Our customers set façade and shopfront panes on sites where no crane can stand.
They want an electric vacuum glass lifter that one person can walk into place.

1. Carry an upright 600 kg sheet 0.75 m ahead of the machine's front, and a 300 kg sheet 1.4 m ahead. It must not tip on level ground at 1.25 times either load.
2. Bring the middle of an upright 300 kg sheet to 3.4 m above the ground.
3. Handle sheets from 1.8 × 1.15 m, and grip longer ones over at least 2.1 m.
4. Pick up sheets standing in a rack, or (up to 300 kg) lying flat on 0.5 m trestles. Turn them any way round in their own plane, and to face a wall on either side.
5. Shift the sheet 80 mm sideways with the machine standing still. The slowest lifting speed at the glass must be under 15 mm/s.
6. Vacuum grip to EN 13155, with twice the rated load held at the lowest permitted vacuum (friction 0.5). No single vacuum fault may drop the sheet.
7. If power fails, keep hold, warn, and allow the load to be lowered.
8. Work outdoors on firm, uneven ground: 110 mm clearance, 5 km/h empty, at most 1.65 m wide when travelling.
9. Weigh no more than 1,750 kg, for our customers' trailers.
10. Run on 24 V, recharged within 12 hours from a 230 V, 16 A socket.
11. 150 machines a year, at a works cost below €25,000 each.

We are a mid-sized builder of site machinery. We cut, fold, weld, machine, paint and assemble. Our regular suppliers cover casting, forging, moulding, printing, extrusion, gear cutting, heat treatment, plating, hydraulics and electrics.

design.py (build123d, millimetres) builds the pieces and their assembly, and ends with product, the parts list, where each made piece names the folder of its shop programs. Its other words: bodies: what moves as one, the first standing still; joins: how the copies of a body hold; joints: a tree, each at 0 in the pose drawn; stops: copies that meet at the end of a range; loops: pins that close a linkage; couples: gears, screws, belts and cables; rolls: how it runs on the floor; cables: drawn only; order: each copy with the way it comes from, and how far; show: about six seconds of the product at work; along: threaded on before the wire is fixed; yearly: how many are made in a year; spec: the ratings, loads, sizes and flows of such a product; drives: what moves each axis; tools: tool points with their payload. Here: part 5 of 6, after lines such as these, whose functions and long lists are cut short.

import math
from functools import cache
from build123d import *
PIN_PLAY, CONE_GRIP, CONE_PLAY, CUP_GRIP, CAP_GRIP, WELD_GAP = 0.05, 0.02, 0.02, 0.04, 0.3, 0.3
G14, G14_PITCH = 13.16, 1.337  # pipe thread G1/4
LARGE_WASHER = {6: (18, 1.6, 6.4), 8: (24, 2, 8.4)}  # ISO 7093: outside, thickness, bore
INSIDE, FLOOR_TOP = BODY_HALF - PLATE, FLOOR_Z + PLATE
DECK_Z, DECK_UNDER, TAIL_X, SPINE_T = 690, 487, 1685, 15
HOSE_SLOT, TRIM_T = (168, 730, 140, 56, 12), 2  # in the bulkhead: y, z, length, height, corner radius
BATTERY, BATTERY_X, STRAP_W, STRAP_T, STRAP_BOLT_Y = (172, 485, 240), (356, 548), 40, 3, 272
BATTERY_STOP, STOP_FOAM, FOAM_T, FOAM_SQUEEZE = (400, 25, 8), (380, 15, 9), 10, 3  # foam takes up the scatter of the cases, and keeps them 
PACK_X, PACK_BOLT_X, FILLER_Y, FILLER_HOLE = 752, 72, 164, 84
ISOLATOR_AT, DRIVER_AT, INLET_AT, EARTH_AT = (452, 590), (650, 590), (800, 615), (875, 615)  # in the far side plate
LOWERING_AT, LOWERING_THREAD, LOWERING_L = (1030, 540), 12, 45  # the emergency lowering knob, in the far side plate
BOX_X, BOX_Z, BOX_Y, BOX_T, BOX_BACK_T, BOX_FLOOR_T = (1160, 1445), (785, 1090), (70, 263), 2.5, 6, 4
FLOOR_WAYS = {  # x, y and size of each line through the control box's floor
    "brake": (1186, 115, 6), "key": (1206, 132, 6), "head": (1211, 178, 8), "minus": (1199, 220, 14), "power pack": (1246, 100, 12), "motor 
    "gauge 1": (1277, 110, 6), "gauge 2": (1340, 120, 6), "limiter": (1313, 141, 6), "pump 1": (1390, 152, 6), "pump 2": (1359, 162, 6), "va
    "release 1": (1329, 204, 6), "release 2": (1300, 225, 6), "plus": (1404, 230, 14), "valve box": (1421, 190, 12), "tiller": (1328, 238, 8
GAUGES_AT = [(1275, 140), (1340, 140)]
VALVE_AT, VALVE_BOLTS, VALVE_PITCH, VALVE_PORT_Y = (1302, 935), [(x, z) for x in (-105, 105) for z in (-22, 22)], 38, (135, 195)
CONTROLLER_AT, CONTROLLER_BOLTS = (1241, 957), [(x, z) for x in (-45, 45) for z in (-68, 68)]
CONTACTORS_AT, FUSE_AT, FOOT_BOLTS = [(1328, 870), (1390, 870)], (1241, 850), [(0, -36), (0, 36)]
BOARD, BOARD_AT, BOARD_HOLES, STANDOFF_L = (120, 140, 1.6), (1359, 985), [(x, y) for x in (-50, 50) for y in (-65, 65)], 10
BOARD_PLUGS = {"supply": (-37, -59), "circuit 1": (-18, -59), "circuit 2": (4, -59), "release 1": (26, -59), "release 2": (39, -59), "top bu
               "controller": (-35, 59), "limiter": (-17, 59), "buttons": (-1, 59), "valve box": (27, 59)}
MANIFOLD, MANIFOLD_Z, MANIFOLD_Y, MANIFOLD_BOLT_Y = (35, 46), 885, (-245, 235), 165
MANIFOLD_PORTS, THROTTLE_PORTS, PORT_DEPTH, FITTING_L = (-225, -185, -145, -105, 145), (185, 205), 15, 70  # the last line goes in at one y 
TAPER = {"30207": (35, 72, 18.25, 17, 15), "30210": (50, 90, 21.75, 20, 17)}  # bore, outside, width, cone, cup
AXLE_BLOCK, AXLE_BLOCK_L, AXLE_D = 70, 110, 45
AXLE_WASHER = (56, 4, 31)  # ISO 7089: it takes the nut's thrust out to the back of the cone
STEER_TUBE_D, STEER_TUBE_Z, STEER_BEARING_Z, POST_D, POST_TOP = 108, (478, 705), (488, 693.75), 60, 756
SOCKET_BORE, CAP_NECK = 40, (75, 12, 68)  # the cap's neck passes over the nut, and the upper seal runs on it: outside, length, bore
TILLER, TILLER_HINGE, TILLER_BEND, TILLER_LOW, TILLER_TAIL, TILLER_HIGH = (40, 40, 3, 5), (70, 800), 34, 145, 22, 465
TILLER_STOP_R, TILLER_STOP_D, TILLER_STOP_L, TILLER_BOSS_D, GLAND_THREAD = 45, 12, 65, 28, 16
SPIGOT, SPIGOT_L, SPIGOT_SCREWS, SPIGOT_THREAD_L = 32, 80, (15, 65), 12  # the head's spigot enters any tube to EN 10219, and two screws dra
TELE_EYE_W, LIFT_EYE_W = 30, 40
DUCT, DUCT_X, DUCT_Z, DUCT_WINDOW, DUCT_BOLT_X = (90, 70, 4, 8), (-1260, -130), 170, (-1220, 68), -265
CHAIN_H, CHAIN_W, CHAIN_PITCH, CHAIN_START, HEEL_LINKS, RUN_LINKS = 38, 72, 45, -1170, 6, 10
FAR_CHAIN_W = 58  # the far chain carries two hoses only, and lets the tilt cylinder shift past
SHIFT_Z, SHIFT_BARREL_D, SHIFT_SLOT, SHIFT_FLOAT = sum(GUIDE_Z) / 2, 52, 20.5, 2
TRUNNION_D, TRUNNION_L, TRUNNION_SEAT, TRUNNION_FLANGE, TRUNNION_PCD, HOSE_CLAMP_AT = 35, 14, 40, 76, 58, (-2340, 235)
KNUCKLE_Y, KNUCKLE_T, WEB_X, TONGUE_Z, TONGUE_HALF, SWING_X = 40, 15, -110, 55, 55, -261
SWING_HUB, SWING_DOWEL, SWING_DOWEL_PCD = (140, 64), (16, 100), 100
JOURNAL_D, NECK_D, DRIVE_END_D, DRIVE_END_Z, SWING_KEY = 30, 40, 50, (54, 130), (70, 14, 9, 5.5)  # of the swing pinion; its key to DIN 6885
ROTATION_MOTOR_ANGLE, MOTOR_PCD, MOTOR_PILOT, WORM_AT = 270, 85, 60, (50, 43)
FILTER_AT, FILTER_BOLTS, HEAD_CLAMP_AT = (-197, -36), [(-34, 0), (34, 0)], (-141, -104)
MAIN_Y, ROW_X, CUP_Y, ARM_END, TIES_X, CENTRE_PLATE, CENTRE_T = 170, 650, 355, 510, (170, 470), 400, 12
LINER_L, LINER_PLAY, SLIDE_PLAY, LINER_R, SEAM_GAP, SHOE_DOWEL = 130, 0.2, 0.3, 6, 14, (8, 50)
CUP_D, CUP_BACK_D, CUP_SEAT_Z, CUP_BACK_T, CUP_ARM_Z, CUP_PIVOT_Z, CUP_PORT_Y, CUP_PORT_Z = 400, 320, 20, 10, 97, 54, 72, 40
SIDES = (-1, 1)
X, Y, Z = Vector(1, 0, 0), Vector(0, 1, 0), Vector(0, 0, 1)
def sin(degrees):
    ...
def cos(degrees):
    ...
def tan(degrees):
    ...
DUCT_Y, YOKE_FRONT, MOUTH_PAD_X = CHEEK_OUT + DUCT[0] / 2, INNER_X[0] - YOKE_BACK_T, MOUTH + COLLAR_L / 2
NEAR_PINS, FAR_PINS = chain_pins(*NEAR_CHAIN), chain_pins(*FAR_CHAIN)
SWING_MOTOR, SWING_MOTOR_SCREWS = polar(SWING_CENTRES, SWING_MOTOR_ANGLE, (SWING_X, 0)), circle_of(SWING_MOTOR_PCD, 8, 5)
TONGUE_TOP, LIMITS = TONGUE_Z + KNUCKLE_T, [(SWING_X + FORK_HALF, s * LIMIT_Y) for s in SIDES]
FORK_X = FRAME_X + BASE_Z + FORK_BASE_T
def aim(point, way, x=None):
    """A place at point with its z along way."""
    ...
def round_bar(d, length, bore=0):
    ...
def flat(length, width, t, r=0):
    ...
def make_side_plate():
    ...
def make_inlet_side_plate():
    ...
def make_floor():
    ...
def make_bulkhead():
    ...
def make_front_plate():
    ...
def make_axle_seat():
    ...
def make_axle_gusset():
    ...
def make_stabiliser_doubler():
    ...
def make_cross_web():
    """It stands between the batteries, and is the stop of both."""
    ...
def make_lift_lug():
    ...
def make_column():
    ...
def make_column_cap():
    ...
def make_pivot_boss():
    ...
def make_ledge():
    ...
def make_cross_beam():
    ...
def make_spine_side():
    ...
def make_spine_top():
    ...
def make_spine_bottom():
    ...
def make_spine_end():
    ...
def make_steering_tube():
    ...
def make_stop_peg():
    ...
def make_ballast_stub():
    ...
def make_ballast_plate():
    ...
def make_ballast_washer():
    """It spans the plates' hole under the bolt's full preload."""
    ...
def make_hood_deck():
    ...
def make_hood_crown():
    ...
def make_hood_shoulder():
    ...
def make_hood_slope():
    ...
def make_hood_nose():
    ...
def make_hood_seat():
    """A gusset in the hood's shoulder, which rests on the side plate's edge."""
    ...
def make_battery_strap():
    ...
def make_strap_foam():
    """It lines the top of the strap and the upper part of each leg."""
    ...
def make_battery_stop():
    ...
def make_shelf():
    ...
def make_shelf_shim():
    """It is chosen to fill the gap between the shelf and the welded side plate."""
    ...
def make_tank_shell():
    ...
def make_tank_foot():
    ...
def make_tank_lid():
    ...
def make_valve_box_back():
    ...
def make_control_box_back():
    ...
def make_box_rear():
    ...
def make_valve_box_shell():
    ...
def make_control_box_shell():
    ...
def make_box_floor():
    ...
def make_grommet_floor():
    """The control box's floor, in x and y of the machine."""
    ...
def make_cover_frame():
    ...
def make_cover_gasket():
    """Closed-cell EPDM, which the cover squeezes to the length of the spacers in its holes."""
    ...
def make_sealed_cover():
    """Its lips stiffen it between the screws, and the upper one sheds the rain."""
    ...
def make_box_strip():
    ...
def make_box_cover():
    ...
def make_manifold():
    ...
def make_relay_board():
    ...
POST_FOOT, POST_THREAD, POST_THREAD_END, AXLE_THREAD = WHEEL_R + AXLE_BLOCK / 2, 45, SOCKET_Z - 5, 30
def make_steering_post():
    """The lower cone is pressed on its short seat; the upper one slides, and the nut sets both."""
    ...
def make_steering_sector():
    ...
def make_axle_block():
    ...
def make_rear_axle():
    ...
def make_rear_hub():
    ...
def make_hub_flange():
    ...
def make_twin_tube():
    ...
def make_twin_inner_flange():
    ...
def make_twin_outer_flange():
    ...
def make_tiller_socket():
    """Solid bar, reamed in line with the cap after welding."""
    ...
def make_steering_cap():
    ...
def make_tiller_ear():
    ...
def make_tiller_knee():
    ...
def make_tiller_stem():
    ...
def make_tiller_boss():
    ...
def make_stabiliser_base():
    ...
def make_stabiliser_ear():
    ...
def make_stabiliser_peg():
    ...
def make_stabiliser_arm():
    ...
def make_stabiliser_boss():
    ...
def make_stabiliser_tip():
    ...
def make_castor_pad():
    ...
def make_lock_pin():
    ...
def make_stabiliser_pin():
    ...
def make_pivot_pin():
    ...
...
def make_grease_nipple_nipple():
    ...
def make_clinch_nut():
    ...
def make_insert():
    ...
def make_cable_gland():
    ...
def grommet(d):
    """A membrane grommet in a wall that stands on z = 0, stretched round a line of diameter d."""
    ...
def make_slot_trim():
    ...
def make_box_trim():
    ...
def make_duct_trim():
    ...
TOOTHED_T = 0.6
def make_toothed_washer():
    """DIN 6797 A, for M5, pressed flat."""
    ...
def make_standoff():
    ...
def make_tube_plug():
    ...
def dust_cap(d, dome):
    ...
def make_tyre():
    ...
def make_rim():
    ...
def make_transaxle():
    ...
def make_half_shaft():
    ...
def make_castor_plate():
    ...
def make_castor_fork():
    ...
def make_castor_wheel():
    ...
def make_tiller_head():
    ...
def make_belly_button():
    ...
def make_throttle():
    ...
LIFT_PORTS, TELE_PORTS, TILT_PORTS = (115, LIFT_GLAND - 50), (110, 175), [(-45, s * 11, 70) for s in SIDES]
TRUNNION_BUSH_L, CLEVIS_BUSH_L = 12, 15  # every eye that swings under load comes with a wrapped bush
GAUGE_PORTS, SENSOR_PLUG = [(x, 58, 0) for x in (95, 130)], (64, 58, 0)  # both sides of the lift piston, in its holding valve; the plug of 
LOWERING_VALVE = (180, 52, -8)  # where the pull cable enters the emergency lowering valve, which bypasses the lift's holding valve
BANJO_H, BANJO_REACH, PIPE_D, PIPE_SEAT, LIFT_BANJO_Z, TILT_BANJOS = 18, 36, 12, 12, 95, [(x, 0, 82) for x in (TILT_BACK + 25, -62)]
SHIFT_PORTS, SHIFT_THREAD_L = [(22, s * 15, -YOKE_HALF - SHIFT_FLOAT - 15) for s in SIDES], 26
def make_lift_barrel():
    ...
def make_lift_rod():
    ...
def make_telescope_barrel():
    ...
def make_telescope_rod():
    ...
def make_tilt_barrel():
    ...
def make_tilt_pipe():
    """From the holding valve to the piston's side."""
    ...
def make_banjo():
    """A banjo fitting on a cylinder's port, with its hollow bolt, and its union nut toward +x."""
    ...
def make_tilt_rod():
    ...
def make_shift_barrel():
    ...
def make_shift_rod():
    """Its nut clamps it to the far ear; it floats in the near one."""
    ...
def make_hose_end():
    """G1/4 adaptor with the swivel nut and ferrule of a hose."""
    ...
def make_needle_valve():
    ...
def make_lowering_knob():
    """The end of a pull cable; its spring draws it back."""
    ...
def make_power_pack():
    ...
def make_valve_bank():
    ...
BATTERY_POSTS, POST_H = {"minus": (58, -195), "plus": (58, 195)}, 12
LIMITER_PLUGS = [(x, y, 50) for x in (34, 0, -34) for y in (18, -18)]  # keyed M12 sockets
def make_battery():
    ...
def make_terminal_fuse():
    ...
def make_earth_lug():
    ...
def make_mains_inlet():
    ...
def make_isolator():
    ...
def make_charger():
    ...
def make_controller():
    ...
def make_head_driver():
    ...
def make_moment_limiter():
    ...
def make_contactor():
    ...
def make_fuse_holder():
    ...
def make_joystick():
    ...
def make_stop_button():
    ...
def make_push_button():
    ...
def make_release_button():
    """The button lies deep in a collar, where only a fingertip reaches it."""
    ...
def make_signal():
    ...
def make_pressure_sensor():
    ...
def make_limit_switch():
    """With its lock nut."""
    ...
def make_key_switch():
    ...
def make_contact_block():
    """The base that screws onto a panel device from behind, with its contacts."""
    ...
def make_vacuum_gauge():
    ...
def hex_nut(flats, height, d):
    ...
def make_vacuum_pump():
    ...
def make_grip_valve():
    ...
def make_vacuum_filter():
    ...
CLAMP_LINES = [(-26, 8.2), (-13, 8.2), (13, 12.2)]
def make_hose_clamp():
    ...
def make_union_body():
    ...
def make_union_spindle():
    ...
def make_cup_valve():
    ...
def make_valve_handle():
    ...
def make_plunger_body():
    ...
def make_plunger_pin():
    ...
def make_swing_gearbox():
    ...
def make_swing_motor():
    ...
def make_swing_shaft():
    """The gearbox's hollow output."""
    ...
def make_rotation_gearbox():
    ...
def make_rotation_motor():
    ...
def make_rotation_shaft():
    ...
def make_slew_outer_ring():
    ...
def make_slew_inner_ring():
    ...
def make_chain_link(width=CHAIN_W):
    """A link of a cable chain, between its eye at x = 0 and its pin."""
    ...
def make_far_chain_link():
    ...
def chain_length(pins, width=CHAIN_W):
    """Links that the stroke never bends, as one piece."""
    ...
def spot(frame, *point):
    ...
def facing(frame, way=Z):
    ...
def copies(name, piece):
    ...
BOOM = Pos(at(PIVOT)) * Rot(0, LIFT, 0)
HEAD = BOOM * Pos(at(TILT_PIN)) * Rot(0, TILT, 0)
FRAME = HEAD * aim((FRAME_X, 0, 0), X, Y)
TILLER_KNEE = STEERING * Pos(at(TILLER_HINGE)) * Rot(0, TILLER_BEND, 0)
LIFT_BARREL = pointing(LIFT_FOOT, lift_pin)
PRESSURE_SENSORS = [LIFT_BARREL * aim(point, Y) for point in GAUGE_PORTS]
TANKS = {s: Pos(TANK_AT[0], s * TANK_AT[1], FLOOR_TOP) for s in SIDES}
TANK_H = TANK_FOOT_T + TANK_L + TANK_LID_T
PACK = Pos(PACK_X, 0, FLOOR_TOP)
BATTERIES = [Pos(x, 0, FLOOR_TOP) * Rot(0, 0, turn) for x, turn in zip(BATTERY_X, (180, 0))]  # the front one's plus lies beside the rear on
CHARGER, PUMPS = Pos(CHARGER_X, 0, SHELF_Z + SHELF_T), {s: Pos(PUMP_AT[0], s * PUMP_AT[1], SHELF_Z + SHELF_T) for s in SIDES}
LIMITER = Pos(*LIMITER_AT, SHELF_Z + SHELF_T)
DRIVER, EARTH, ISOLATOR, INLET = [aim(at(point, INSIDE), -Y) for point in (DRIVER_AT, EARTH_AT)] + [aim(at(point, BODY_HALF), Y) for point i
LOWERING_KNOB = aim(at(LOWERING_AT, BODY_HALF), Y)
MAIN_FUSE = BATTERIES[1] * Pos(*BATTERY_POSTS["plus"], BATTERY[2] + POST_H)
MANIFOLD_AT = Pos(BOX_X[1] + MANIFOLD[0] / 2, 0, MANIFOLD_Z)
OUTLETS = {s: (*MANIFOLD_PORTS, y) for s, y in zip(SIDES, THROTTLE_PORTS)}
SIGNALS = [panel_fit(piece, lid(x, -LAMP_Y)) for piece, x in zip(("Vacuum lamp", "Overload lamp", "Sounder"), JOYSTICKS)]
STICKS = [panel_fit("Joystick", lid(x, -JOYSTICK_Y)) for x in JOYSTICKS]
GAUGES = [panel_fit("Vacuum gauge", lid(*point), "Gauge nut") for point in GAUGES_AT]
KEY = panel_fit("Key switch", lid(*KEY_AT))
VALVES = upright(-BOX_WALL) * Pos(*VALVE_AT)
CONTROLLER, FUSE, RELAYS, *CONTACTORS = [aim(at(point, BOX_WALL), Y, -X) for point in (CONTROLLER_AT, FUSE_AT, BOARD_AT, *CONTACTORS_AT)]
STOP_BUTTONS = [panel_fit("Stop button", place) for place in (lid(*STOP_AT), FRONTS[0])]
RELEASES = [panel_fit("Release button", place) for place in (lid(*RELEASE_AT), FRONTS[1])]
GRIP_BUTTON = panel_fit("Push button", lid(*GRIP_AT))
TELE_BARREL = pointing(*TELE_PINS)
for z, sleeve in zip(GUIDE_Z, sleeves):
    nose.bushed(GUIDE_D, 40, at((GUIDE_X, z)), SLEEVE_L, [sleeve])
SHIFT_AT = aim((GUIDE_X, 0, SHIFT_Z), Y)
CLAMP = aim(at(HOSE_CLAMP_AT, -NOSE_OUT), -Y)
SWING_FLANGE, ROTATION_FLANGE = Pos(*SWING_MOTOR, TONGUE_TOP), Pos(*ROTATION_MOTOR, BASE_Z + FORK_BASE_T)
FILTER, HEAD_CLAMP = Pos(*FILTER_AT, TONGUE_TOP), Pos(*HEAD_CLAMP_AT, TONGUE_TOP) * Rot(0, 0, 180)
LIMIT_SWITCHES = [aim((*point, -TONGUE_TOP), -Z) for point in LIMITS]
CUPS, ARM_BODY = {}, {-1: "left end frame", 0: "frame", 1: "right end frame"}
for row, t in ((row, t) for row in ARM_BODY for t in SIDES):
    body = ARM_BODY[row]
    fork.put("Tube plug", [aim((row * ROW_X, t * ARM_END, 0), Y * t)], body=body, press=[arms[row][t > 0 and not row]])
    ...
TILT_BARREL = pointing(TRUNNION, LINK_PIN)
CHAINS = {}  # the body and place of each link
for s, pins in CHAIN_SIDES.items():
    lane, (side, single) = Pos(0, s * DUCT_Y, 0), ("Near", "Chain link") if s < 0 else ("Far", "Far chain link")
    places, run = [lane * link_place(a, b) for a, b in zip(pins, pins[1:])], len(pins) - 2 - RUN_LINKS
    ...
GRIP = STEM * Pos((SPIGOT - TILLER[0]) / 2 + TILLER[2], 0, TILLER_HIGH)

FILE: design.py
# ======== Hoses and cables
# Rails: 24 V from two 12 V 150 Ah batteries in series. The plus post carries three fuses, and minus returns through the isolator.
#   Main, 250 A, on 50 mm2: the main contactor, which either stop button drops, and then the distribution block with three fuses:
#     Traction, 160 A slow, on 35 mm2: the line contactor, the controller, two cables to the motor (125 A, and 285 A for 10 s) and a two-core
#     to its brake (1.5 A). The tiller head's throttle and switches reach the controller, which does not drive while the pump runs.
#     Pump, 125 A, on 35 mm2: the start solenoid and motor of the power pack (110 A).
#     Head, 40 A, on 6 mm2: the head driver. It ramps both motors up from a creep and limits each to 20 A. The head loom takes its outputs to the swing
#     motor (13 A, 19 A at peak) with its brake (0.6 A) and on to the rotation motor (11 A, 16 A at peak), and brings back both limit switches of the swing.
#   Charge, 30 A: the charger (15 A), behind the sealed mains inlet, whose earth has a screw of its own in the side plate.
#   Control, 20 A: the key switch, and then the relay board with three fuses; a core from ahead of the key feeds the alarm through a fourth (0.5 A).
#     Vacuum, 5 A for each circuit: its pump (2.5 A), which the tank's switch starts at -75 kPa and stops at -80, and the cups' switch, which opens at -70 kPa.
#     There six cups hold 4.3 times an upright 600 kg sheet at friction 0.5, and the three of either circuit 2.15 times.
#     Each valve's release coil (0.35 A) has a two-core and a plug of its own, dead on both poles: the top release button switches its plus and the front one,
#     for the other hand, its minus, each with a contact for each circuit. A live release core sounds the alarm. No stop button, fuse or single short vents the cups.
#     Controls, 10 A: the moment limiter (0.15 A) with its four sensors, and the grip button, which sets both grip valves (0.35 A a coil).
#     Behind both stop buttons in series lie the main contactor (0.6 A), the controller and the joysticks. Their direction switches feed the eight valve coils (1.25 A each),
#   Moment guard: the limiter reads both pressures of the lift cylinder and the strokes of lift and telescope. Its chart allows 600 kg drawn in and 300 kg run out, at every angle.
#     At 110 %, or if a sensor or its supply fails, it lights the red lamp and stops raising, running out, tilting, the head's motors and travel, and lowering while the boom
#     is above level. Drawing in always works. Travel is held to 1.5 km/h with ramps of 0.05 g, unless the boom is drawn in, under 30 degrees and carries under 300 kg.
#   Vacuum guard: once gripped, the boom rises only while both cups' switches are shut and the board's 9 V battery has over 7.5 V, which lights the green lamp.
#     Otherwise, or if the power fails, the sounder runs: from 24 V even with the key off, and from the 9 V battery only once that is gone.
# Emergency lowering needs no power: while its knob is pulled, the lift cylinder bleeds past its holding valve, and through its resting spool to the tank.
# The oil hoses are DN6 thermoplastic, SAE 100R18, for 210 bar and bends of 35 mm. The posts' bolts and the cables' lugs are left out
CABLES = []
HOSE, AIR, GAUGE_TUBE, HEAD_LOOM = (13, "black rubber"), (8, "#c9cdd0 plastic"), (6, "#c9cdd0 plastic"), (12, "black rubber")
MAIN_PLUS, MAIN_MINUS, PLUS, MINUS = (14, "red rubber"), (14, "black rubber"), (12, "red rubber"), (12, "black rubber")
MULTICORE, LOOM, WIRE, PULL_CABLE = (8, "black rubber"), (6, "black rubber"), (4, "blue plastic"), (5, "black plastic")
COIL_D, COIL_TURNS, COIL_X, COIL_AT = 50, 12, (470, ROW_X - CUP_PORT_Y), (260, 65)  # of an end cup's hose: 1.9 m of tube, for a span of 490 mm with the frame out
TILT_BOW = Vector(0, -110, 60)  # of the lines across the tilt pin, which then reach the knuckle at every angle
LIFT_BOWS = [[(500, -90, 0), (LIFT_PORTS[0], -95, 0), (LIFT_PORTS[0], -95, 105), (LIFT_PORTS[0], 0, 105), (LIFT_PORTS[0], 0, 62)],  # beside the barrel, to its ports
             [(450, -120, 0), (450, 0, LIFT_BANJO_Z + BANJO_H / 2), (LIFT_PORTS[1] - BANJO_REACH, 0, LIFT_BANJO_Z + BANJO_H / 2)]]


def via(body, frame, *points):
    return [(body, spot(frame, point), None) for point in points]


def fixed(*points):
    return via("chassis", Location(), *points)


def cable(kind, *runs):
    """A line through the points of runs, with its corners bent to four diameters."""
    stops, through = [stop for run in runs for stop in run], []
    bends = [b for a, b, c in zip(stops, stops[1:], stops[2:]) if b[2] or not a[0] == b[0] == c[0] or (b[1] - a[1]).get_angle(c[1] - b[1]) > 0.1]
    stops = [stops[0], *bends, stops[-1]]
    for k, (body, point, way) in enumerate(stops):
        near = [stops[max(k - 1, 0)], stops[min(k + 1, len(stops) - 1)]]
        legs = [point - near[0][1], near[1][1] - point]
        if way or not 0 < k < len(stops) - 1:
            through.append([body, point, way or legs[k == 0].normalized()])
            continue
        shares = [0.3 if other[0] != body else 0.9 if other is end else 0.49 for other, end in zip(near, (stops[0], stops[-1]))]
        cut = min(4 * kind[0] * tan(legs[0].get_angle(legs[1]) / 2), *(leg.length * share for leg, share in zip(legs, shares)))
        through += [[body, point + leg.normalized() * s * cut, leg.normalized()] for s, leg in zip(SIDES, legs)][:1 + (cut > 1)]
    CABLES.append({"d": kind[0], "finish": kind[1], "through": through})


def lane_at(side, lane, half=0):
    """The y and z of one of the twelve lanes of a slot in the bulkhead; two thin lines take a half each."""
    return side * (HOSE_SLOT[0] + 21 * (lane % 6 - 2.5) + 5 * half), HOSE_SLOT[1] + 12 * (2 * (lane // 6) - 1)


def slot(*lane, front=1085, rear=1180):
    """Rearward through a lane."""
    return fixed(*[(x, *lane_at(*lane)) for x in (front, rear)])


def into_box(*lane, x, z, front=1085):
    """Through a lane, and up through the floor of the valve box."""
    return slot(*lane, front=front, rear=x) + fixed((x, lane_at(*lane)[0], z))


def floor_way(name, low, high):
    """Up through a grommet of the control box."""
    x, y, _ = FLOOR_WAYS[name]
    return fixed((x, y, low), (x, y, high))


def into_controls(name, *lane, z=815, front=1085):
    """Through a lane of the far slot, and up through a grommet."""
    y, low = lane_at(1, *lane)
    aside = abs(FLOOR_WAYS[name][1] - y) > 1
    return slot(1, *lane, front=front)[:1 + aside] + floor_way(name, low, z)


def to_limiter(socket, rise):
    """Down into a socket of the moment limiter."""
    return lead(LIMITER, LIMITER_PLUGS[socket], Z, rise)[::-1]


def past_pivot(y, z):
    """The slack bow behind the boom's pivot."""
    return [("boom", spot(BOOM, 120, y, z + 30), facing(BOOM, (-X + Z * 0.55).normalized()))]


def along_boom(side, lane):
    """Past the pivot, through a duct, up through its window and along the cable chain."""
    y, low, turn = side * DUCT_Y + lane, DUCT_Z - 24, DUCT_WINDOW[0] - 16
    duct = via("boom", BOOM, (DUCT_X[1] + 30, y, DUCT_Z), (DUCT_X[1] - 200, y, DUCT_Z), (-900, y, low), (turn, y, low), (turn, y, NEAR_PINS[0][1]))
    links = CHAINS[side][:-1:2] + CHAINS[side][-1:]
    return past_pivot(y, 150) + duct + [(body, spot(BOOM * place, CHAIN_PITCH / 2, lane, 0), facing(BOOM * place, X)) for body, place in links]


def to_head(lane, hole):
    """From the near chain over the yoke, through the nose's clamp, and in a bow to the knuckle's clamp."""
    y, across = lane - DUCT_Y - 36, CLAMP_LINES[hole][0]
    leave, enter = spot(BOOM * CLAMP, -14, across, 12), spot(HEAD * HEAD_CLAMP, -14, across, 12)
    yoke = via("inner boom", BOOM, (-2070, lane - DUCT_Y, 290), (-2110, y, 385), (-2285, y, 385)) + via("nose", BOOM * CLAMP, (65, across, 12), (0, across, 12))
    bow = [("nose", leave, facing(BOOM, -X)), ("nose", (leave + enter) / 2 + facing(BOOM, TILT_BOW), (enter - leave).normalized()), ("knuckle", enter, facing(HEAD, -X))]
    return along_boom(-1, lane) + yoke + bow


def coil(row, side):
    """The coiled length of an end cup's hose, from its rise beside the main tube to the top of its last turn."""
    quarters, (y, z) = 4 * COIL_TURNS + 1, COIL_AT
    pitch = (COIL_X[1] - COIL_X[0]) / quarters
    points = [(row * (COIL_X[0] + k * pitch), side * (y - COIL_D / 2 * cos(90 * k)), z + COIL_D / 2 * sin(90 * k)) for k in range(quarters + 1)]
    ways = [Vector(row * pitch / (math.pi * COIL_D / 4), side * sin(90 * k), cos(90 * k)).normalized() for k in range(quarters + 1)]
    return [("frame" if k < quarters else ARM_BODY[row], spot(FRAME, point), facing(FRAME, way)) for k, (point, way) in enumerate(zip(points, ways))]


def bank_port(spool, row):
    """Down from a port of the valve bank, and out through the floor of its box."""
    x, y = VALVE_AT[0] + (spool - 2) * VALVE_PITCH, -VALVE_PORT_Y[row]
    return fixed((x, y, VALVE_AT[1] - 35), (x, y, DECK_Z + 14 + 7 * spool))


def fitting(outlet, up):
    """Out of a hose end of the manifold."""
    tip = MANIFOLD_AT.position + Vector(0, OUTLETS[up][outlet], up * (MANIFOLD[1] / 2 + FITTING_L))
    return fixed(tip, tip + Z * up * 68)


def lead(place, point, way, length, body="chassis"):
    """Out of a terminal of a unit."""
    return via(body, place, point, Vector(point) + way * length)


def terminal(battery, pole, rise):
    return lead(BATTERIES[battery], (*BATTERY_POSTS[pole], BATTERY[2] + POST_H), Z, rise)


def stud(contactor, side, out):
    return lead(CONTACTORS[contactor], (side * 14, 0, 96), Z, out)


def plug(name, out, pin=0):
    """Out of a keyed plug of the relay board, and away from the board."""
    x, y = BOARD_PLUGS[name]
    return lead(RELAYS, (x + pin, y, STANDOFF_L + 13), Z, out)


def device(place, out=24):
    """Out of the contact base of a panel device."""
    return lead(place, (0, 0, -BOX_T - 44), -Z, out)


for row, s in enumerate(SIDES):  # oil: pressure and return, then each side of the four cylinders
    y = -75 - 22 * row
    cable(HOSE, via("chassis", PACK, (s * 25, -20, 175), (s * 25, -20, 235)), fixed((860, y, 375), (940, y, 375), (985, y, 718)), slot(-1, 3 * row, front=1100), bank_port(0, row)[::-1])
    cable(HOSE, bank_port(1, row), slot(-1, 1 + 3 * row, front=1100)[::-1], via("lift barrel", LIFT_BARREL, *LIFT_BOWS[row]))
    for spool, outlet in ((2, row), (3, 2 + row), (4, 4 + row)):
        cable(HOSE, bank_port(spool, row), fixed((1420, -40, 712 + 20 * row), (1420, 90, 712 + 20 * row)) if spool == 4 else [], fitting(outlet, -1)[::-1])
    cable(HOSE, fitting(row, 1), past_pivot(-195 + 15 * row, 125), via("boom", BOOM, (-120, -175 + 30 * row, 105)), via("boom", BOOM * TELE_BARREL, (TELE_PORTS[1 - row], 135, 0), (TELE_PORTS[1 - row], 58, 0)))
    cable(HOSE, fitting(2 + row, 1), along_boom(-1, -22 + 14 * row), via("inner boom", BOOM, (-2030, -157 + 14 * row, 296), (-2055, -200, 280 - 15 * row), (-2045, -205, SHIFT_Z + 25 - 30 * row)),
          lead(BOOM * SHIFT_AT, Vector(SHIFT_PORTS[row]) + X * FITTING_L, X, 35, "inner boom")[::-1])
    cable(HOSE, fitting(4 + row, 1), along_boom(1, 10 * s), via("inner boom", BOOM, (-2130, DUCT_Y + 10 * s, 516), (-2200, DUCT_Y + 10 * s, 555), (-2300 - 10 * s, DUCT_Y + 10 * s, 555)),
          lead(BOOM * TILT_BARREL, TILT_PORTS[row], X, 110 + 10 * s, "tilt barrel")[::-1])
cable(PULL_CABLE, [("lift barrel", spot(LIFT_BARREL, LOWERING_VALVE), facing(LIFT_BARREL, X)), ("chassis", spot(LOWERING_KNOB, 0, 0, -LOWERING_L), facing(LOWERING_KNOB))])

for k, s in enumerate(SIDES):  # each vacuum circuit: pump, tank, grip valve, gauge, filter, union and three cups
    valve, port_x, y = TANKS[s] * Pos(0, 0, TANK_H), -s * 12.5, -80 - 10 * k
    cable(AIR, lead(PUMPS[s], (40, 0, 104), Z, 81), lead(TANKS[s], (-26, 0, TANK_H + 30), -X, 40)[::-1])
    cable(AIR, lead(valve, (26, 12, 40), X, 34), fixed((1000, s * 150, 690), *[(1062, 110, 700), (1062, -136, 735)] * k), slot(-1, 6 + k, front=1105), fixed((1260, y, 765), (1400, y, 750), (1500, -50 - 15 * k, 750), (1500, -50 - 15 * k, 1000)),
          to_head(15 + 9 * k, k), via("knuckle", HEAD, (FILTER_AT[0] + port_x, HEAD_CLAMP_AT[1] - CLAMP_LINES[k][0], TONGUE_TOP + 12)), via("knuckle", HEAD * FILTER, (port_x, -16, 14)))
    cable(AIR, lead(HEAD * FILTER, (port_x, 16, 19), Z * 0.4 + Y, 25 - 5 * s, "knuckle"), via("knuckle", HEAD, (SWING_X, -5 * s, 125)),
          via("fork", HEAD, (SWING_X - 60, -5 * s, 125), (FORK_X + 20, -5 * s, 125), (FORK_X + 20, -5 * s, 17.3)))
    cable(GAUGE_TUBE, lead(valve, (26, -12, 40), X, 24), fixed((990, s * 150, 715), *[(1078, -100, 755), (1078, 110, 742)] * (1 - k)), into_controls(f"gauge {k + 1}", 6, s, z=812, front=1115),
          fixed((1298 + 47 * k, 196 - 6 * k, 830), (1298 + 61 * k, 196, 880), (GAUGES_AT[k][0], 196, 1000)), lead(GAUGES[k], (0, 0, -13), -Z, 50)[::-1])
    cable(LOOM, lead(PUMPS[s], (-20, 0, 66), Z, 253), fixed((835, s * 200, 755), *[(835, 150, 755)] * (1 - k)), into_controls(f"pump {k + 1}", 8, s, front=1000),
          fixed(*[(FLOOR_WAYS[f"pump {k + 1}"][0], 180, z) for z in (850, 926)]), plug(f"circuit {k + 1}", 30, -5)[::-1])
    cable(MULTICORE, lead(valve, (0, -12, 84), Z, 90), fixed(*[(1090, -100, 764), (1090, 194, 755)] * (1 - k)), into_controls(f"valve {k + 1}", 10 + k, -1, z=926, front=1125), plug(f"circuit {k + 1}", 30, 5)[::-1])
    cable(LOOM, lead(valve, (0, 12, 84), Z, 80), fixed(*[(1100, -80, 750), (1100, 204, 745)] * (1 - k)), into_controls(f"release {k + 1}", 10 + k, 1, z=926, front=1135), plug(f"release {k + 1}", 30)[::-1])
for (row, t), cup in CUPS.items():
    out = Vector(row, t * (0.4 if row else 1), 0).normalized()
    run = [(row * 400, t * 110, -42), (row * COIL_X[0], t * (COIL_AT[0] - COIL_D / 2), -42)] if row else [(-t * 20, t * 230, -42), (-t * 130, t * 290, -20)]
    cable(AIR, via("frame", FRAME, out * 13 + Z * 10, out * 50 + Z * 10, out * 100 - Z * 42, *run), coil(row, t) if row else [], lead(FRAME * cup, (0, CUP_PORT_Y, CUP_PORT_Z + 44), Z, 100 if row else 56, ARM_BODY[row])[::-1])

# The batteries, and the power rails
MINUS_IN, MINUS_OUT = [lead(ISOLATOR, (s * 13, 0, -61), -Z, 60) for s in SIDES]
cable(MAIN_PLUS, terminal(0, "plus", 60), terminal(1, "minus", 60)[::-1])
cable(MAIN_MINUS, terminal(0, "minus", ISOLATOR_AT[1] - FLOOR_TOP - BATTERY[2] - POST_H), MINUS_IN[::-1])
cable(MAIN_PLUS, lead(MAIN_FUSE, (0, -30, 28), Z, 100), fixed((640, 218, 718), (900, 218, 718)), into_controls("plus", 4, z=CONTACTORS_AT[1][1]), stud(1, -1, 5)[::-1])
cable(MAIN_MINUS, MINUS_OUT, fixed((560, 196, 650), (640, 238, 718), (900, 238, 718)), into_controls("minus", 5, z=CONTROLLER_AT[1] - 42), via("chassis", CONTROLLER, (42, -42, 66)))
cable(MINUS, MINUS_OUT, fixed((600, 20, 520), (664, -100, 440), (664, -190, 365)), lead(PACK, (0, -190, 169), Z, 56)[::-1])
cable(MAIN_PLUS, stud(1, 1, 80), lead(FUSE, (-32, 0, 36), Z, 140)[::-1])
cable(PLUS, lead(FUSE, (10, 0, 36), Z, 108), stud(0, 1, 48)[::-1])
cable(PLUS, stud(0, -1, 70), lead(CONTROLLER, (18, -42, 66), Z, 100)[::-1])
cable(PLUS, into_controls("power pack", 1, z=FUSE_AT[1] - 26, front=1060)[::-1], fixed((985, 115, 718), (905, 125, 402), (780, 20, 402)), lead(PACK, (0, -130, 210), Z, 45)[::-1])
cable(MULTICORE, via("chassis", FUSE, (30, 0, 36)), into_controls("head", 9, z=FUSE_AT[1])[::-1], fixed((950, 258, 735), (680, 258, 735)), lead(DRIVER, (30, 45, 20), Y, 50)[::-1])
cable(MULTICORE, MINUS_OUT, fixed((560, 230, 500), (620, 287, 490)), lead(DRIVER, (-30, -45, 20), -Y, 10)[::-1])
for k in (0, 1):
    cable((PLUS, MINUS)[k], lead(CONTROLLER, (36 * k - 45, -42, 66), Z, 44), into_controls(f"motor {k + 1}", 2 + k)[::-1],
          fixed((900, 90 + 18 * k, 718), (700, 90 + 18 * k, 718), (560, 20 + 18 * k, 520), (158, -165 + 40 * k, 470), (158, -165 + 40 * k, 358)))
    cable(LOOM, lead(CHARGER, (-55, 40 + 30 * k, 30), -X, 45), lead(MAIN_FUSE, (0, -54, 28), Z, 42)[::-1] if k else terminal(0, "minus", 60)[::-1])
cable(LOOM, lead(CONTROLLER, (42, 20, 66), Z, 19), fixed((1186, 158, 875)), into_controls("brake", 0)[::-1], fixed((900, 76, 735), (700, 76, 735), (560, 0, 520), (158, -260, 440), (158, -260, 320)))
cable((7, LOOM[1]), lead(INLET, (0, 0, -69), -Z, 25), fixed((830, 130, 580), (800, 125, 470)), via("chassis", CHARGER, (45, 98, 40)))
cable((3, "green plastic"), lead(INLET, (5, 0, -69), -Z, 14), lead(EARTH, (0, 19, TOOTHED_T + 2), Y + Z * 0.2, 22)[::-1])

# The controls
cable(LOOM, lead(MAIN_FUSE, (0, -76, 28), Z, 120), fixed((700, 104, 742)), into_controls("key", 7, -1), fixed((1184, 168, 860), (1184, 168, 1020)), device(KEY, 8)[::-1])
cable(LOOM, device(KEY, 6), fixed((1230, 165, 1010), (1380, 165, 950)), plug("supply", 50, -2)[::-1])
cable(LOOM, lead(CONTROLLER, (42, -42, 66), Z, 14), fixed((1240, 156, 945), (1380, 156, 940)), plug("supply", 35, 2)[::-1])
cable(LOOM, plug("controller", 60, -2), lead(CONTROLLER, (-20, 45, 66), Z, 20)[::-1])
cable(WIRE, plug("controller", 40, 2), lead(CONTACTORS[1], (0, 22, 65), Y, 20)[::-1])
cable(WIRE, lead(CONTACTORS[0], (0, 22, 65), Y, 23), lead(CONTROLLER, (-30, 20, 66), Z, 20)[::-1])
cable(LOOM, to_limiter(4, 285)[::-1], fixed((731, 141, 758)), into_controls("limiter", 7, 1), fixed((1328, 182, 850), (1328, 182, 1030)), plug("limiter", 50)[::-1])
for k, (place, point) in enumerate([*[(sensor, (0, 0, 44)) for sensor in PRESSURE_SENSORS], (LIFT_BARREL * aim(SENSOR_PLUG, Y), (0, 0, 0))]):
    cable(LOOM, lead(place, point, Z, 68 - point[2], "lift barrel"), via("lift barrel", LIFT_BARREL, (230, 85 + 8 * k, 0), (330, 85 + 8 * k, 30)), fixed((825, 60, 570 + 8 * k)), to_limiter(k, 97 + 8 * k))
cable(LOOM, lead(BOOM * TELE_BARREL, SENSOR_PLUG, Y, 60, "boom"), via("boom", BOOM, (-120, -125, 95)), past_pivot(-165, 125),
      fixed((1500, -165, 1000), (1500, -165, 750), (1260, -165, 760)), slot(-1, 9, front=1000)[::-1], fixed((900, -172, 725)), to_limiter(3, 250))
for pin_x, place in ((-2, GRIP_BUTTON), (2, STOP_BUTTONS[0])):
    cable(WIRE, device(place, 20 - pin_x), plug("buttons", 60, pin_x)[::-1])
for name, place in zip(("top button", "front button"), RELEASES):
    cable(LOOM, device(place, 43), plug(name, 100)[::-1])
cable(HEAD_LOOM, plug("valve box", 80), floor_way("valve box", 730, 950)[::-1], fixed((1405, 100, 730), (1405, -100, 765), (1412, -232, 765), (1412, -232, 880), (1433, -245, 1058)),
      via("chassis", STICKS[2], (15, -8, -32)))
for a, b in [*zip(STICKS, STICKS[1:]), *zip(STICKS, SIGNALS)]:
    cable(WIRE, device(a, 12), device(b, 12)[::-1])
cable(WIRE, device(STOP_BUTTONS[1], 14), device(STICKS[0], 10)[::-1])
cable(WIRE, lead(VALVES, (-2 * VALVE_PITCH, 90, 80), Y, 8), device(STICKS[0], 8)[::-1])
for spool, z in ((spool, z) for spool in range(1, 5) for z in (50, 110)):
    cable(WIRE, lead(VALVES, ((spool - 2) * VALVE_PITCH, 90, z), Y, 8), device(STICKS[(spool - 1) // 2], 8)[::-1])
cable(WIRE, device(STICKS[0], 8), fixed((1240, -236, 1034), (1196, -236, 950)), into_box(-1, 10, x=1196, z=900)[::-1], fixed((960, -125, 715), (900, -115, 400), (PACK_X, -155, 390)), via("chassis", PACK, (0, -142, 210)))
cable(LOOM, device(STICKS[2], 8), fixed((1360, -238, 1034), (1212, -238, 890)), into_box(-1, 11, x=1212, z=850, front=665)[::-1], fixed((665, 240, 742)), lead(DRIVER, (0, 45, 20), Y, 50)[::-1])
cable(MULTICORE, via("tiller", TILLER_KNEE * GRIP, (0, 0, -SPIGOT_L)), via("tiller", TILLER_KNEE, (6, 0, TILLER_LOW), (12, 0, TILLER_LOW / 2), (-85, 0, TILLER_LOW / 2)),
      fixed((1530, 60, 770), (1440, 250, 735)), floor_way("tiller", 735, 1000), lead(CONTROLLER, (0, 45, 66), Z, 30)[::-1])

# The head: the loom ends in the swing motor's terminal box, from where the rotation motor's cable passes under the swing pin
cable(HEAD_LOOM, lead(DRIVER, (-30, 45, 20), Y, 75), fixed((620, -157, 742)), slot(-1, 8, front=900), fixed((1260, -104, 765), (1400, -104, 750), (1515, -25, 790), (1515, -25, 1000)), to_head(5, 2),
      via("knuckle", HEAD, (-232, -117, TONGUE_TOP + 12), (-232, -117, 215), (-232, SWING_MOTOR[1], 215)), via("knuckle", HEAD * SWING_FLANGE, (-40, 0, 145)))
cable(MULTICORE, lead(HEAD * SWING_FLANGE, (40, 0, 145), X, 40, "knuckle"), via("knuckle", HEAD, (-70, 110, -125), (SWING_X, 0, -125)), via("fork", HEAD, (SWING_X - 30, 0, -135)),
      lead(FRAME * ROTATION_FLANGE, (WORM_AT[0], -100, WORM_AT[1] + 36), Z, 45, "fork")[::-1])
for place in LIMIT_SWITCHES:
    cable(WIRE, lead(HEAD * place, (0, 0, 20), Z, 25, "knuckle"), via("knuckle", HEAD, (-80, 100, -115)), lead(HEAD * SWING_FLANGE, (40, 0, 135), X, 30, "knuckle")[::-1])


if __name__ == "__main__":
    assembly = Compound(children=[
        *copies("Floor", make_floor()),  # Floor
        *copies("Column", make_column()),  # Column
        *copies("Column cap", make_column_cap()),  # Column cap
        *copies("Pivot boss", make_pivot_boss()),  # Pivot boss
        *copies("Ledge", make_ledge()),  # Ledge
        *copies("Bulkhead", make_bulkhead()),  # Bulkhead
        *copies("Lift lug", make_lift_lug()),  # Lift lug
        *copies("Cross beam", make_cross_beam()),  # Cross beam
        *copies("Battery stop", make_battery_stop()),  # Battery stop
        *copies("Side plate", make_side_plate()),  # Side plate
        *copies("Inlet side plate", make_inlet_side_plate()),  # Inlet side plate
        *copies("Stabiliser doubler", make_stabiliser_doubler()),  # Stabiliser doubler
        *copies("Cross web", make_cross_web()),  # Cross web
        *copies("Front plate", make_front_plate()),  # Front plate
        *copies("Axle seat", make_axle_seat()),  # Axle seat
        *copies("Axle gusset", make_axle_gusset()),  # Axle gusset
        *copies("Spine bottom", make_spine_bottom()),  # Spine bottom
        *copies("Stop peg", make_stop_peg()),  # Stop peg
        *copies("Spine side", make_spine_side()),  # Spine side
        *copies("Ballast stub", make_ballast_stub()),  # Ballast stub
        *copies("Spine top", make_spine_top()),  # Spine top
        *copies("Steering tube", make_steering_tube()),  # Steering tube
        *copies("Spine end", make_spine_end()),  # Spine end
        *copies("Bush 40x40", bush(40, 40)),  # Bush 40x40
        *copies("Slot trim", make_slot_trim()),  # Slot trim
        *copies("Transaxle", make_transaxle()),  # Transaxle
        *copies("Half shaft", make_half_shaft()),  # Half shaft
        *copies("Bolt M12x35", hex_bolt(12, 35)),  # Bolt M12x35
        *copies("Rim", make_rim()),  # Rim
        *copies("Tyre", make_tyre()),  # Tyre
        *copies("Twin tube", make_twin_tube()),  # Twin tube
        *copies("Twin inner flange", make_twin_inner_flange()),  # Twin inner flange
        *copies("Twin outer flange", make_twin_outer_flange()),  # Twin outer flange
        *copies("Bolt M12x20", hex_bolt(12, 20)),  # Bolt M12x20
        *copies("Hub cap", dust_cap(TAPER["30207"][1] + CAP_GRIP, 10)),  # Hub cap
        *copies("Axle block", make_axle_block()),  # Axle block
        *copies("Rear axle", make_rear_axle()),  # Rear axle
        *copies("Steering post", make_steering_post()),  # Steering post
        *copies("Steering sector", make_steering_sector()),  # Steering sector
        *copies("Post seal", shaft_seal(POST_D, TAPER["30210"][1])),  # Post seal
        *copies("Cup 30210", bearing_cup("30210")),  # Cup 30210
        *copies("Cone 30210", bearing_cone("30210")),  # Cone 30210
        *copies("Post nut", bearing_nut(POST_THREAD, 65, 10)),  # Post nut
        *copies("Cap seal", shaft_seal(CAP_NECK[0], TAPER["30210"][1])),  # Cap seal
        *copies("Rear hub", make_rear_hub()),  # Rear hub
        *copies("Hub flange", make_hub_flange()),  # Hub flange
        *copies("Cup 30207", bearing_cup("30207")),  # Cup 30207
        *copies("Cone 30207", bearing_cone("30207")),  # Cone 30207
        *copies("Hub seal", shaft_seal(AXLE_D, TAPER["30207"][1])),  # Hub seal
        *copies("Axle washer", round_bar(*AXLE_WASHER)),  # Axle washer
        *copies("Axle nut", bearing_nut(AXLE_THREAD, 45, 7)),  # Axle nut
        *copies("Ballast plate", make_ballast_plate()),  # Ballast plate
        *copies("Ballast washer", make_ballast_washer()),  # Ballast washer
        *copies("Bolt M16x60", hex_bolt(16, 60)),  # Bolt M16x60
        *copies("Stabiliser base", make_stabiliser_base()),  # Stabiliser base
        *copies("Stabiliser ear", make_stabiliser_ear()),  # Stabiliser ear
        *copies("Stabiliser peg", make_stabiliser_peg()),  # Stabiliser peg
        *copies("Lock nut M12", nut(12, True)),  # Lock nut M12
        *copies("Stabiliser arm", make_stabiliser_arm()),  # Stabiliser arm
        *copies("Stabiliser boss", make_stabiliser_boss()),  # Stabiliser boss
        *copies("Stabiliser tip", make_stabiliser_tip()),  # Stabiliser tip
        *copies("Castor pad", make_castor_pad()),  # Castor pad
        *copies("Castor plate", make_castor_plate()),  # Castor plate
        *copies("Castor fork", make_castor_fork()),  # Castor fork
        *copies("Castor wheel", make_castor_wheel()),  # Castor wheel
        *copies("Bolt M8x20", hex_bolt(8, 20)),  # Bolt M8x20
        *copies("Bolt M8x16", hex_bolt(8, 16)),  # Bolt M8x16
        *copies("Stabiliser pin", make_stabiliser_pin()),  # Stabiliser pin
        *copies("Small retainer", make_small_retainer()),  # Small retainer
        *copies("Sunk screw M10x25", sunk_screw(10, 25)),  # Sunk screw M10x25
        *copies("Lock pin", make_lock_pin()),  # Lock pin
        *copies("Lift barrel", make_lift_barrel()),  # Lift barrel
        *copies("Lift banjo", make_banjo()),  # Lift banjo
        *copies("Lift rod", make_lift_rod()),  # Lift rod
        *copies("Lift eye bush", bush(40, LIFT_EYE_W)),  # Lift eye bush
        *copies("Lift foot pin", make_lift_foot_pin()),  # Lift foot pin
        *copies("Large retainer", make_large_retainer()),  # Large retainer
        *copies("Pressure sensor", make_pressure_sensor()),  # Pressure sensor
        *copies("Tank foot", make_tank_foot()),  # Tank foot
        *copies("Tank shell", make_tank_shell()),  # Tank shell
        *copies("Tank lid", make_tank_lid()),  # Tank lid
        *copies("Grip valve", make_grip_valve()),  # Grip valve
        *copies("Power pack", make_power_pack()),  # Power pack
        *copies("Bolt M10x16", hex_bolt(10, 16)),  # Bolt M10x16
        *copies("Battery", make_battery()),  # Battery
        *copies("Battery strap", make_battery_strap()),  # Battery strap
        *copies("Strap foam", make_strap_foam()),  # Strap foam
        *copies("Stop foam", flat(*STOP_FOAM)),  # Stop foam
        *copies("Bolt M8x12", hex_bolt(8, 12)),  # Bolt M8x12
        *copies("Shelf", make_shelf()),  # Shelf
        *copies("Clinch nut", make_clinch_nut()),  # Clinch nut
        *copies("Shelf shim", make_shelf_shim()),  # Shelf shim
        *copies("Bolt M8x25", hex_bolt(8, 25)),  # Bolt M8x25
        *copies("Lock nut M8", nut(8, True)),  # Lock nut M8
        *copies("Charger", make_charger()),  # Charger
        *copies("Vacuum pump", make_vacuum_pump()),  # Vacuum pump
        *copies("Moment limiter", make_moment_limiter()),  # Moment limiter
        *copies("Cap screw M5x10", cap_screw(5, 10)),  # Cap screw M5x10
        *copies("Head driver", make_head_driver()),  # Head driver
        *copies("Toothed washer", make_toothed_washer()),  # Toothed washer
        *copies("Earth lug", make_earth_lug()),  # Earth lug
        *copies("Cap screw M5x8", cap_screw(5, 8)),  # Cap screw M5x8
        *copies("Isolator", make_isolator()),  # Isolator
        *copies("Mains inlet", make_mains_inlet()),  # Mains inlet
        *copies("Lowering knob", make_lowering_knob()),  # Lowering knob
        *copies("Terminal fuse", make_terminal_fuse()),  # Terminal fuse
        *copies("Valve box back", make_valve_box_back()),  # Valve box back
        *copies("Valve box shell", make_valve_box_shell()),  # Valve box shell
        *copies("Box rear", make_box_rear()),  # Box rear
        *copies("Box floor", make_box_floor()),  # Box floor
        *copies("Box strip", make_box_strip()),  # Box strip
        *copies("Box trim", make_box_trim()),  # Box trim
        *copies("Control box back", make_control_box_back()),  # Control box back
        *copies("Control box shell", make_control_box_shell()),  # Control box shell
        *copies("Grommet floor", make_grommet_floor()),  # Grommet floor
        *copies("Cover frame", make_cover_frame()),  # Cover frame
        *copies("Cover gasket", make_cover_gasket()),  # Cover gasket
        *copies("Grommet 6", grommet(6)),  # Grommet 6
        *copies("Grommet 8", grommet(8)),  # Grommet 8
        *copies("Grommet 12", grommet(12)),  # Grommet 12
        *copies("Grommet 14", grommet(14)),  # Grommet 14
        *copies("Manifold", make_manifold()),  # Manifold
        *copies("Bolt M8x50", hex_bolt(8, 50)),  # Bolt M8x50
        *copies("Hose end", make_hose_end()),  # Hose end
        *copies("Needle valve", make_needle_valve()),  # Needle valve
        *copies("Screw plug", make_screw_plug()),  # Screw plug
        *copies("Vacuum lamp", make_signal()),  # Vacuum lamp
        *copies("Overload lamp", make_signal()),  # Overload lamp
        *copies("Sounder", make_signal()),  # Sounder
        *copies("Joystick", make_joystick()),  # Joystick
        *copies("Contact block", make_contact_block()),  # Contact block
        *copies("Vacuum gauge", make_vacuum_gauge()),  # Vacuum gauge
        *copies("Gauge nut", hex_nut(17, 5, G14)),  # Gauge nut
        *copies("Key switch", make_key_switch()),  # Key switch
        *copies("Valve bank", make_valve_bank()),  # Valve bank
        *copies("Cap screw M6x16", cap_screw(6, 16)),  # Cap screw M6x16
        *copies("Controller", make_controller()),  # Controller
        *copies("Fuse holder", make_fuse_holder()),  # Fuse holder
        *copies("Cap screw M5x12", cap_screw(5, 12)),  # Cap screw M5x12
        *copies("Contactor", make_contactor()),  # Contactor
        *copies("Standoff", make_standoff()),  # Standoff
        *copies("Relay board", make_relay_board()),  # Relay board
        *copies("Cap screw M3x6", cap_screw(3, 6)),  # Cap screw M3x6
        *copies("Stop button", make_stop_button()),  # Stop button
        *copies("Release button", make_release_button()),  # Release button
        *copies("Push button", make_push_button()),  # Push button
        *copies("Box cover", make_box_cover()),  # Box cover
        *copies("Sealed cover", make_sealed_cover()),  # Sealed cover
        *copies("Button screw M6x8", button_screw(6, 8)),  # Button screw M6x8
        *copies("Outer boom", make_outer_boom()),  # Outer boom
        *copies("Mouth collar", make_mouth_collar()),  # Mouth collar
        *copies("Tail plate", make_tail_plate()),  # Tail plate
        *copies("Boom cheek", make_boom_cheek()),  # Boom cheek
        *copies("Lift bracket", make_lift_bracket()),  # Lift bracket
        *copies("Lifting bar", make_lifting_bar()),  # Lifting bar
        *copies("Lift boss", make_lift_boss()),  # Lift boss
        *copies("Telescope boss", make_telescope_boss()),  # Telescope boss
        *copies("Duct packer", make_duct_packer()),  # Duct packer
        *copies("Hose duct", make_hose_duct()),  # Hose duct
        *copies("Duct trim", make_duct_trim()),  # Duct trim
        *copies("Large washer M8", round_bar(*LARGE_WASHER[8])),  # Large washer M8
        *copies("Grease nipple", make_grease_nipple_nipple()),  # Grease nipple
        *copies("Telescope barrel", make_telescope_barrel()),  # Telescope barrel
        *copies("Telescope rod", make_telescope_rod()),  # Telescope rod
        *copies("Telescope foot pin", make_telescope_foot_pin()),  # Telescope foot pin
        *copies("Inner boom", make_inner_boom()),  # Inner boom
        *copies("Yoke plate", make_yoke_plate()),  # Yoke plate
        *copies("Yoke ear", make_yoke_ear()),  # Yoke ear
        *copies("Telescope lug", make_telescope_lug()),  # Telescope lug
        *copies("Near chain seat", make_near_chain_seat()),  # Near chain seat
        *copies("Far chain seat", make_far_chain_seat()),  # Far chain seat
        *copies("Pad shim", make_pad_shim()),  # Pad shim
        *copies("Tail pad", make_tail_pad()),  # Tail pad
        *copies("Sunk screw M6x16", sunk_screw(6, 16)),  # Sunk screw M6x16
        *copies("Mouth pad", make_mouth_pad()),  # Mouth pad
        *copies("Pad keeper", make_pad_keeper()),  # Pad keeper
        *copies("Button screw M8x20", button_screw(8, 20)),  # Button screw M8x20
        *copies("Telescope rod pin", make_telescope_rod_pin()),  # Telescope rod pin
        *copies("Nose floor", make_nose_floor()),  # Nose floor
        *copies("Nose plate", make_nose_plate()),  # Nose plate
        *copies("Guide sleeve", make_guide_sleeve()),  # Guide sleeve
        *copies("Bush 50x40", bush(50, 40)),  # Bush 50x40
        *copies("Shift barrel", make_shift_barrel()),  # Shift barrel
        *copies("Shift rod", make_shift_rod()),  # Shift rod
        *copies("Barrel nut", bearing_nut(SHIFT_BARREL_D, 70, 8)),  # Barrel nut
        *copies("Guide rod", make_guide_rod()),  # Guide rod
        *copies("Guide retainer", make_guide_retainer()),  # Guide retainer
        *copies("Lock nut M20", nut(20, True)),  # Lock nut M20
        *copies("Hose clamp", make_hose_clamp()),  # Hose clamp
        *copies("Cap screw M6x35", cap_screw(6, 35)),  # Cap screw M6x35
        *copies("Knuckle web", make_knuckle_web()),  # Knuckle web
        *copies("Lower tongue", make_lower_tongue()),  # Lower tongue
        *copies("Knuckle cheek", make_knuckle_cheek()),  # Knuckle cheek
        *copies("Upper tongue", make_upper_tongue()),  # Upper tongue
        *copies("Tilt boss", make_tilt_boss()),  # Tilt boss
        *copies("Crank boss", make_crank_boss()),  # Crank boss
        *copies("Pinion bush", flanged_bush(JOURNAL_D, 16, 42)),  # Pinion bush
        *copies("Pinion shroud", make_pinion_shroud()),  # Pinion shroud
        *copies("Insert", make_insert()),  # Insert
        *copies("Cap screw M6x25", cap_screw(6, 25)),  # Cap screw M6x25
        *copies("Swing pinion", make_swing_pinion()),  # Swing pinion
        *copies("Swing key", make_swing_key()),  # Swing key
        *copies("Swing gearbox", make_swing_gearbox()),  # Swing gearbox
        *copies("Swing motor", make_swing_motor()),  # Swing motor
        *copies("Swing shaft", make_swing_shaft()),  # Swing shaft
        *copies("Cap screw M8x80", cap_screw(8, 80)),  # Cap screw M8x80
        *copies("Vacuum filter", make_vacuum_filter()),  # Vacuum filter
        *copies("Limit switch", make_limit_switch()),  # Limit switch
        *copies("Fork base", make_fork_base()),  # Fork base
        *copies("Lower fork cheek", make_lower_fork_cheek()),  # Lower fork cheek
        *copies("Upper fork cheek", make_upper_fork_cheek()),  # Upper fork cheek
        *copies("Gear guard", make_gear_guard()),  # Gear guard
        *copies("Pinion guard", make_pinion_guard()),  # Pinion guard
        *copies("Guard floor", make_guard_floor()),  # Guard floor
        *copies("Union body", make_union_body()),  # Union body
        *copies("Union spindle", make_union_spindle()),  # Union spindle
        *copies("Cap screw M5x16", cap_screw(5, 16)),  # Cap screw M5x16
        *copies("Flanged bush", flanged_bush(40, 26, 53)),  # Flanged bush
        *copies("Swing gear", make_swing_gear()),  # Swing gear
        *copies("Dowel 16x100", dowel(*SWING_DOWEL)),  # Dowel 16x100
        *copies("Rotation gearbox", make_rotation_gearbox()),  # Rotation gearbox
        *copies("Rotation motor", make_rotation_motor()),  # Rotation motor
        *copies("Rotation shaft", make_rotation_shaft()),  # Rotation shaft
        *copies("Sunk screw M8x30", sunk_screw(8, 30)),  # Sunk screw M8x30
        *copies("Rotation pinion", make_rotation_pinion()),  # Rotation pinion
        *copies("Set screw M6x8", set_screw(6, 8)),  # Set screw M6x8
        *copies("Slew outer ring", make_slew_outer_ring()),  # Slew outer ring
        *copies("Slew inner ring", make_slew_inner_ring()),  # Slew inner ring
        *copies("Cap screw M8x35", cap_screw(8, 35)),  # Cap screw M8x35
        *copies("Bearing spacer", make_bearing_spacer()),  # Bearing spacer
        *copies("Ring gear", make_ring_gear()),  # Ring gear
        *copies("Centre plate", make_centre_plate()),  # Centre plate
        *copies("Main tube", make_main_tube()),  # Main tube
        *copies("Cross tie", make_cross_tie()),  # Cross tie
        *copies("Middle arm", make_middle_arm()),  # Middle arm
        *copies("Plunger pad", make_plunger_pad()),  # Plunger pad
        *copies("Cap screw M8x55", cap_screw(8, 55)),  # Cap screw M8x55
        *copies("End arm", make_end_arm()),  # End arm
        *copies("Arm sleeve", make_arm_sleeve()),  # Arm sleeve
        *copies("Slide tube", make_slide_tube()),  # Slide tube
        *copies("Tube liner", make_tube_liner()),  # Tube liner
        *copies("Slide shoe", make_slide_shoe()),  # Slide shoe

        *copies("Dowel 8x50", dowel(*SHOE_DOWEL)),  # Dowel 8x50
        *copies("Plunger body", make_plunger_body()),  # Plunger body
        *copies("Plunger pin", make_plunger_pin()),  # Plunger pin
        *copies("Tube plug", make_tube_plug()),  # Tube plug
        *copies("Cup back", make_cup_back()),  # Cup back
        *copies("Cup pad", make_cup_pad()),  # Cup pad
        *copies("Cup ring", make_cup_ring()),  # Cup ring
        *copies("Cup cushion", make_cup_cushion()),  # Cup cushion
        *copies("Cup saddle", make_cup_saddle()),  # Cup saddle
        *copies("Bolt M10x100", hex_bolt(10, 100)),  # Bolt M10x100
        *copies("Lock nut M10", nut(10, True)),  # Lock nut M10
        *copies("Cup valve", make_cup_valve()),  # Cup valve
        *copies("Valve handle", make_valve_handle()),  # Valve handle
        *copies("Bolt M10x80", hex_bolt(10, 80)),  # Bolt M10x80
        *copies("Pivot pin", make_pivot_pin()),  # Pivot pin
        *copies("Rocker hub", make_rocker_hub()),  # Rocker hub
        *copies("Rocker arm", make_rocker_arm()),  # Rocker arm
        *copies("Bush 30x30", bush(30, 30)),  # Bush 30x30
        *copies("Rocker pin", make_rocker_pin()),  # Rocker pin
        *copies("Tilt pin", make_tilt_pin()),  # Tilt pin
        *copies("Tilt barrel", make_tilt_barrel()),  # Tilt barrel
        *copies("Tilt banjo", make_banjo()),  # Tilt banjo
        *copies("Tilt pipe", make_tilt_pipe()),  # Tilt pipe
        *copies("Tilt rod", make_tilt_rod()),  # Tilt rod
        *copies("Trunnion bush", bush(TRUNNION_D, TRUNNION_BUSH_L)),  # Trunnion bush
        *copies("Clevis bush", bush(30, CLEVIS_BUSH_L)),  # Clevis bush
        *copies("Trunnion pin", make_trunnion_pin()),  # Trunnion pin
        *copies("Curved link", make_curved_link()),  # Curved link
        *copies("Bush 30x20", bush(30, 20)),  # Bush 30x20
        *copies("Crank pin", make_crank_pin()),  # Crank pin
        *copies("Link pin", make_link_pin()),  # Link pin
        *copies("Swing pin", make_swing_pin()),  # Swing pin
        *copies("Near chain heel", chain_length(NEAR_PINS[:HEEL_LINKS + 1])),  # Near chain heel
        *copies("Chain link", make_chain_link()),  # Chain link
        *copies("Near chain run", chain_length(NEAR_PINS[-2 - RUN_LINKS:-1])),  # Near chain run
        *copies("Button screw M4x8", button_screw(4, 8)),  # Button screw M4x8
        *copies("Far chain heel", chain_length(FAR_PINS[:HEEL_LINKS + 1], FAR_CHAIN_W)),  # Far chain heel
        *copies("Far chain link", make_far_chain_link()),  # Far chain link
        *copies("Far chain run", chain_length(FAR_PINS[-2 - RUN_LINKS:-1], FAR_CHAIN_W)),  # Far chain run
        *copies("Tiller socket", make_tiller_socket()),  # Tiller socket
        *copies("Steering cap", make_steering_cap()),  # Steering cap
        *copies("Tiller ear", make_tiller_ear()),  # Tiller ear
        *copies("Socket cap", dust_cap(SOCKET_BORE + CAP_GRIP, 5)),  # Socket cap
        *copies("Bolt M12x80", hex_bolt(12, 80)),  # Bolt M12x80
        *copies("Tiller knee", make_tiller_knee()),  # Tiller knee
        *copies("Tiller stem", make_tiller_stem()),  # Tiller stem
        *copies("Tiller boss", make_tiller_boss()),  # Tiller boss
        *copies("Cable gland", make_cable_gland()),  # Cable gland
        *copies("Tiller head", make_tiller_head()),  # Tiller head
        *copies("Belly button", make_belly_button()),  # Belly button
        *copies("Throttle", make_throttle()),  # Throttle
        *copies("Button screw M8x12", button_screw(8, 12)),  # Button screw M8x12
        *copies("Friction washer", make_friction_washer()),  # Friction washer
        *copies("Bolt M16x90", hex_bolt(16, 90)),  # Bolt M16x90
        *copies("Disc spring", make_disc_spring()),  # Disc spring
        *copies("Lock nut M16", nut(16, True)),  # Lock nut M16
        *copies("Dowel 12x65", dowel(TILLER_STOP_D, TILLER_STOP_L)),  # Dowel 12x65
        *copies("Hood deck", make_hood_deck()),  # Hood deck
        *copies("Hood seat", make_hood_seat()),  # Hood seat
        *copies("Hood crown", make_hood_crown()),  # Hood crown
        *copies("Hood shoulder", make_hood_shoulder()),  # Hood shoulder
        *copies("Hood slope", make_hood_slope()),  # Hood slope
        *copies("Hood nose", make_hood_nose()),  # Hood nose
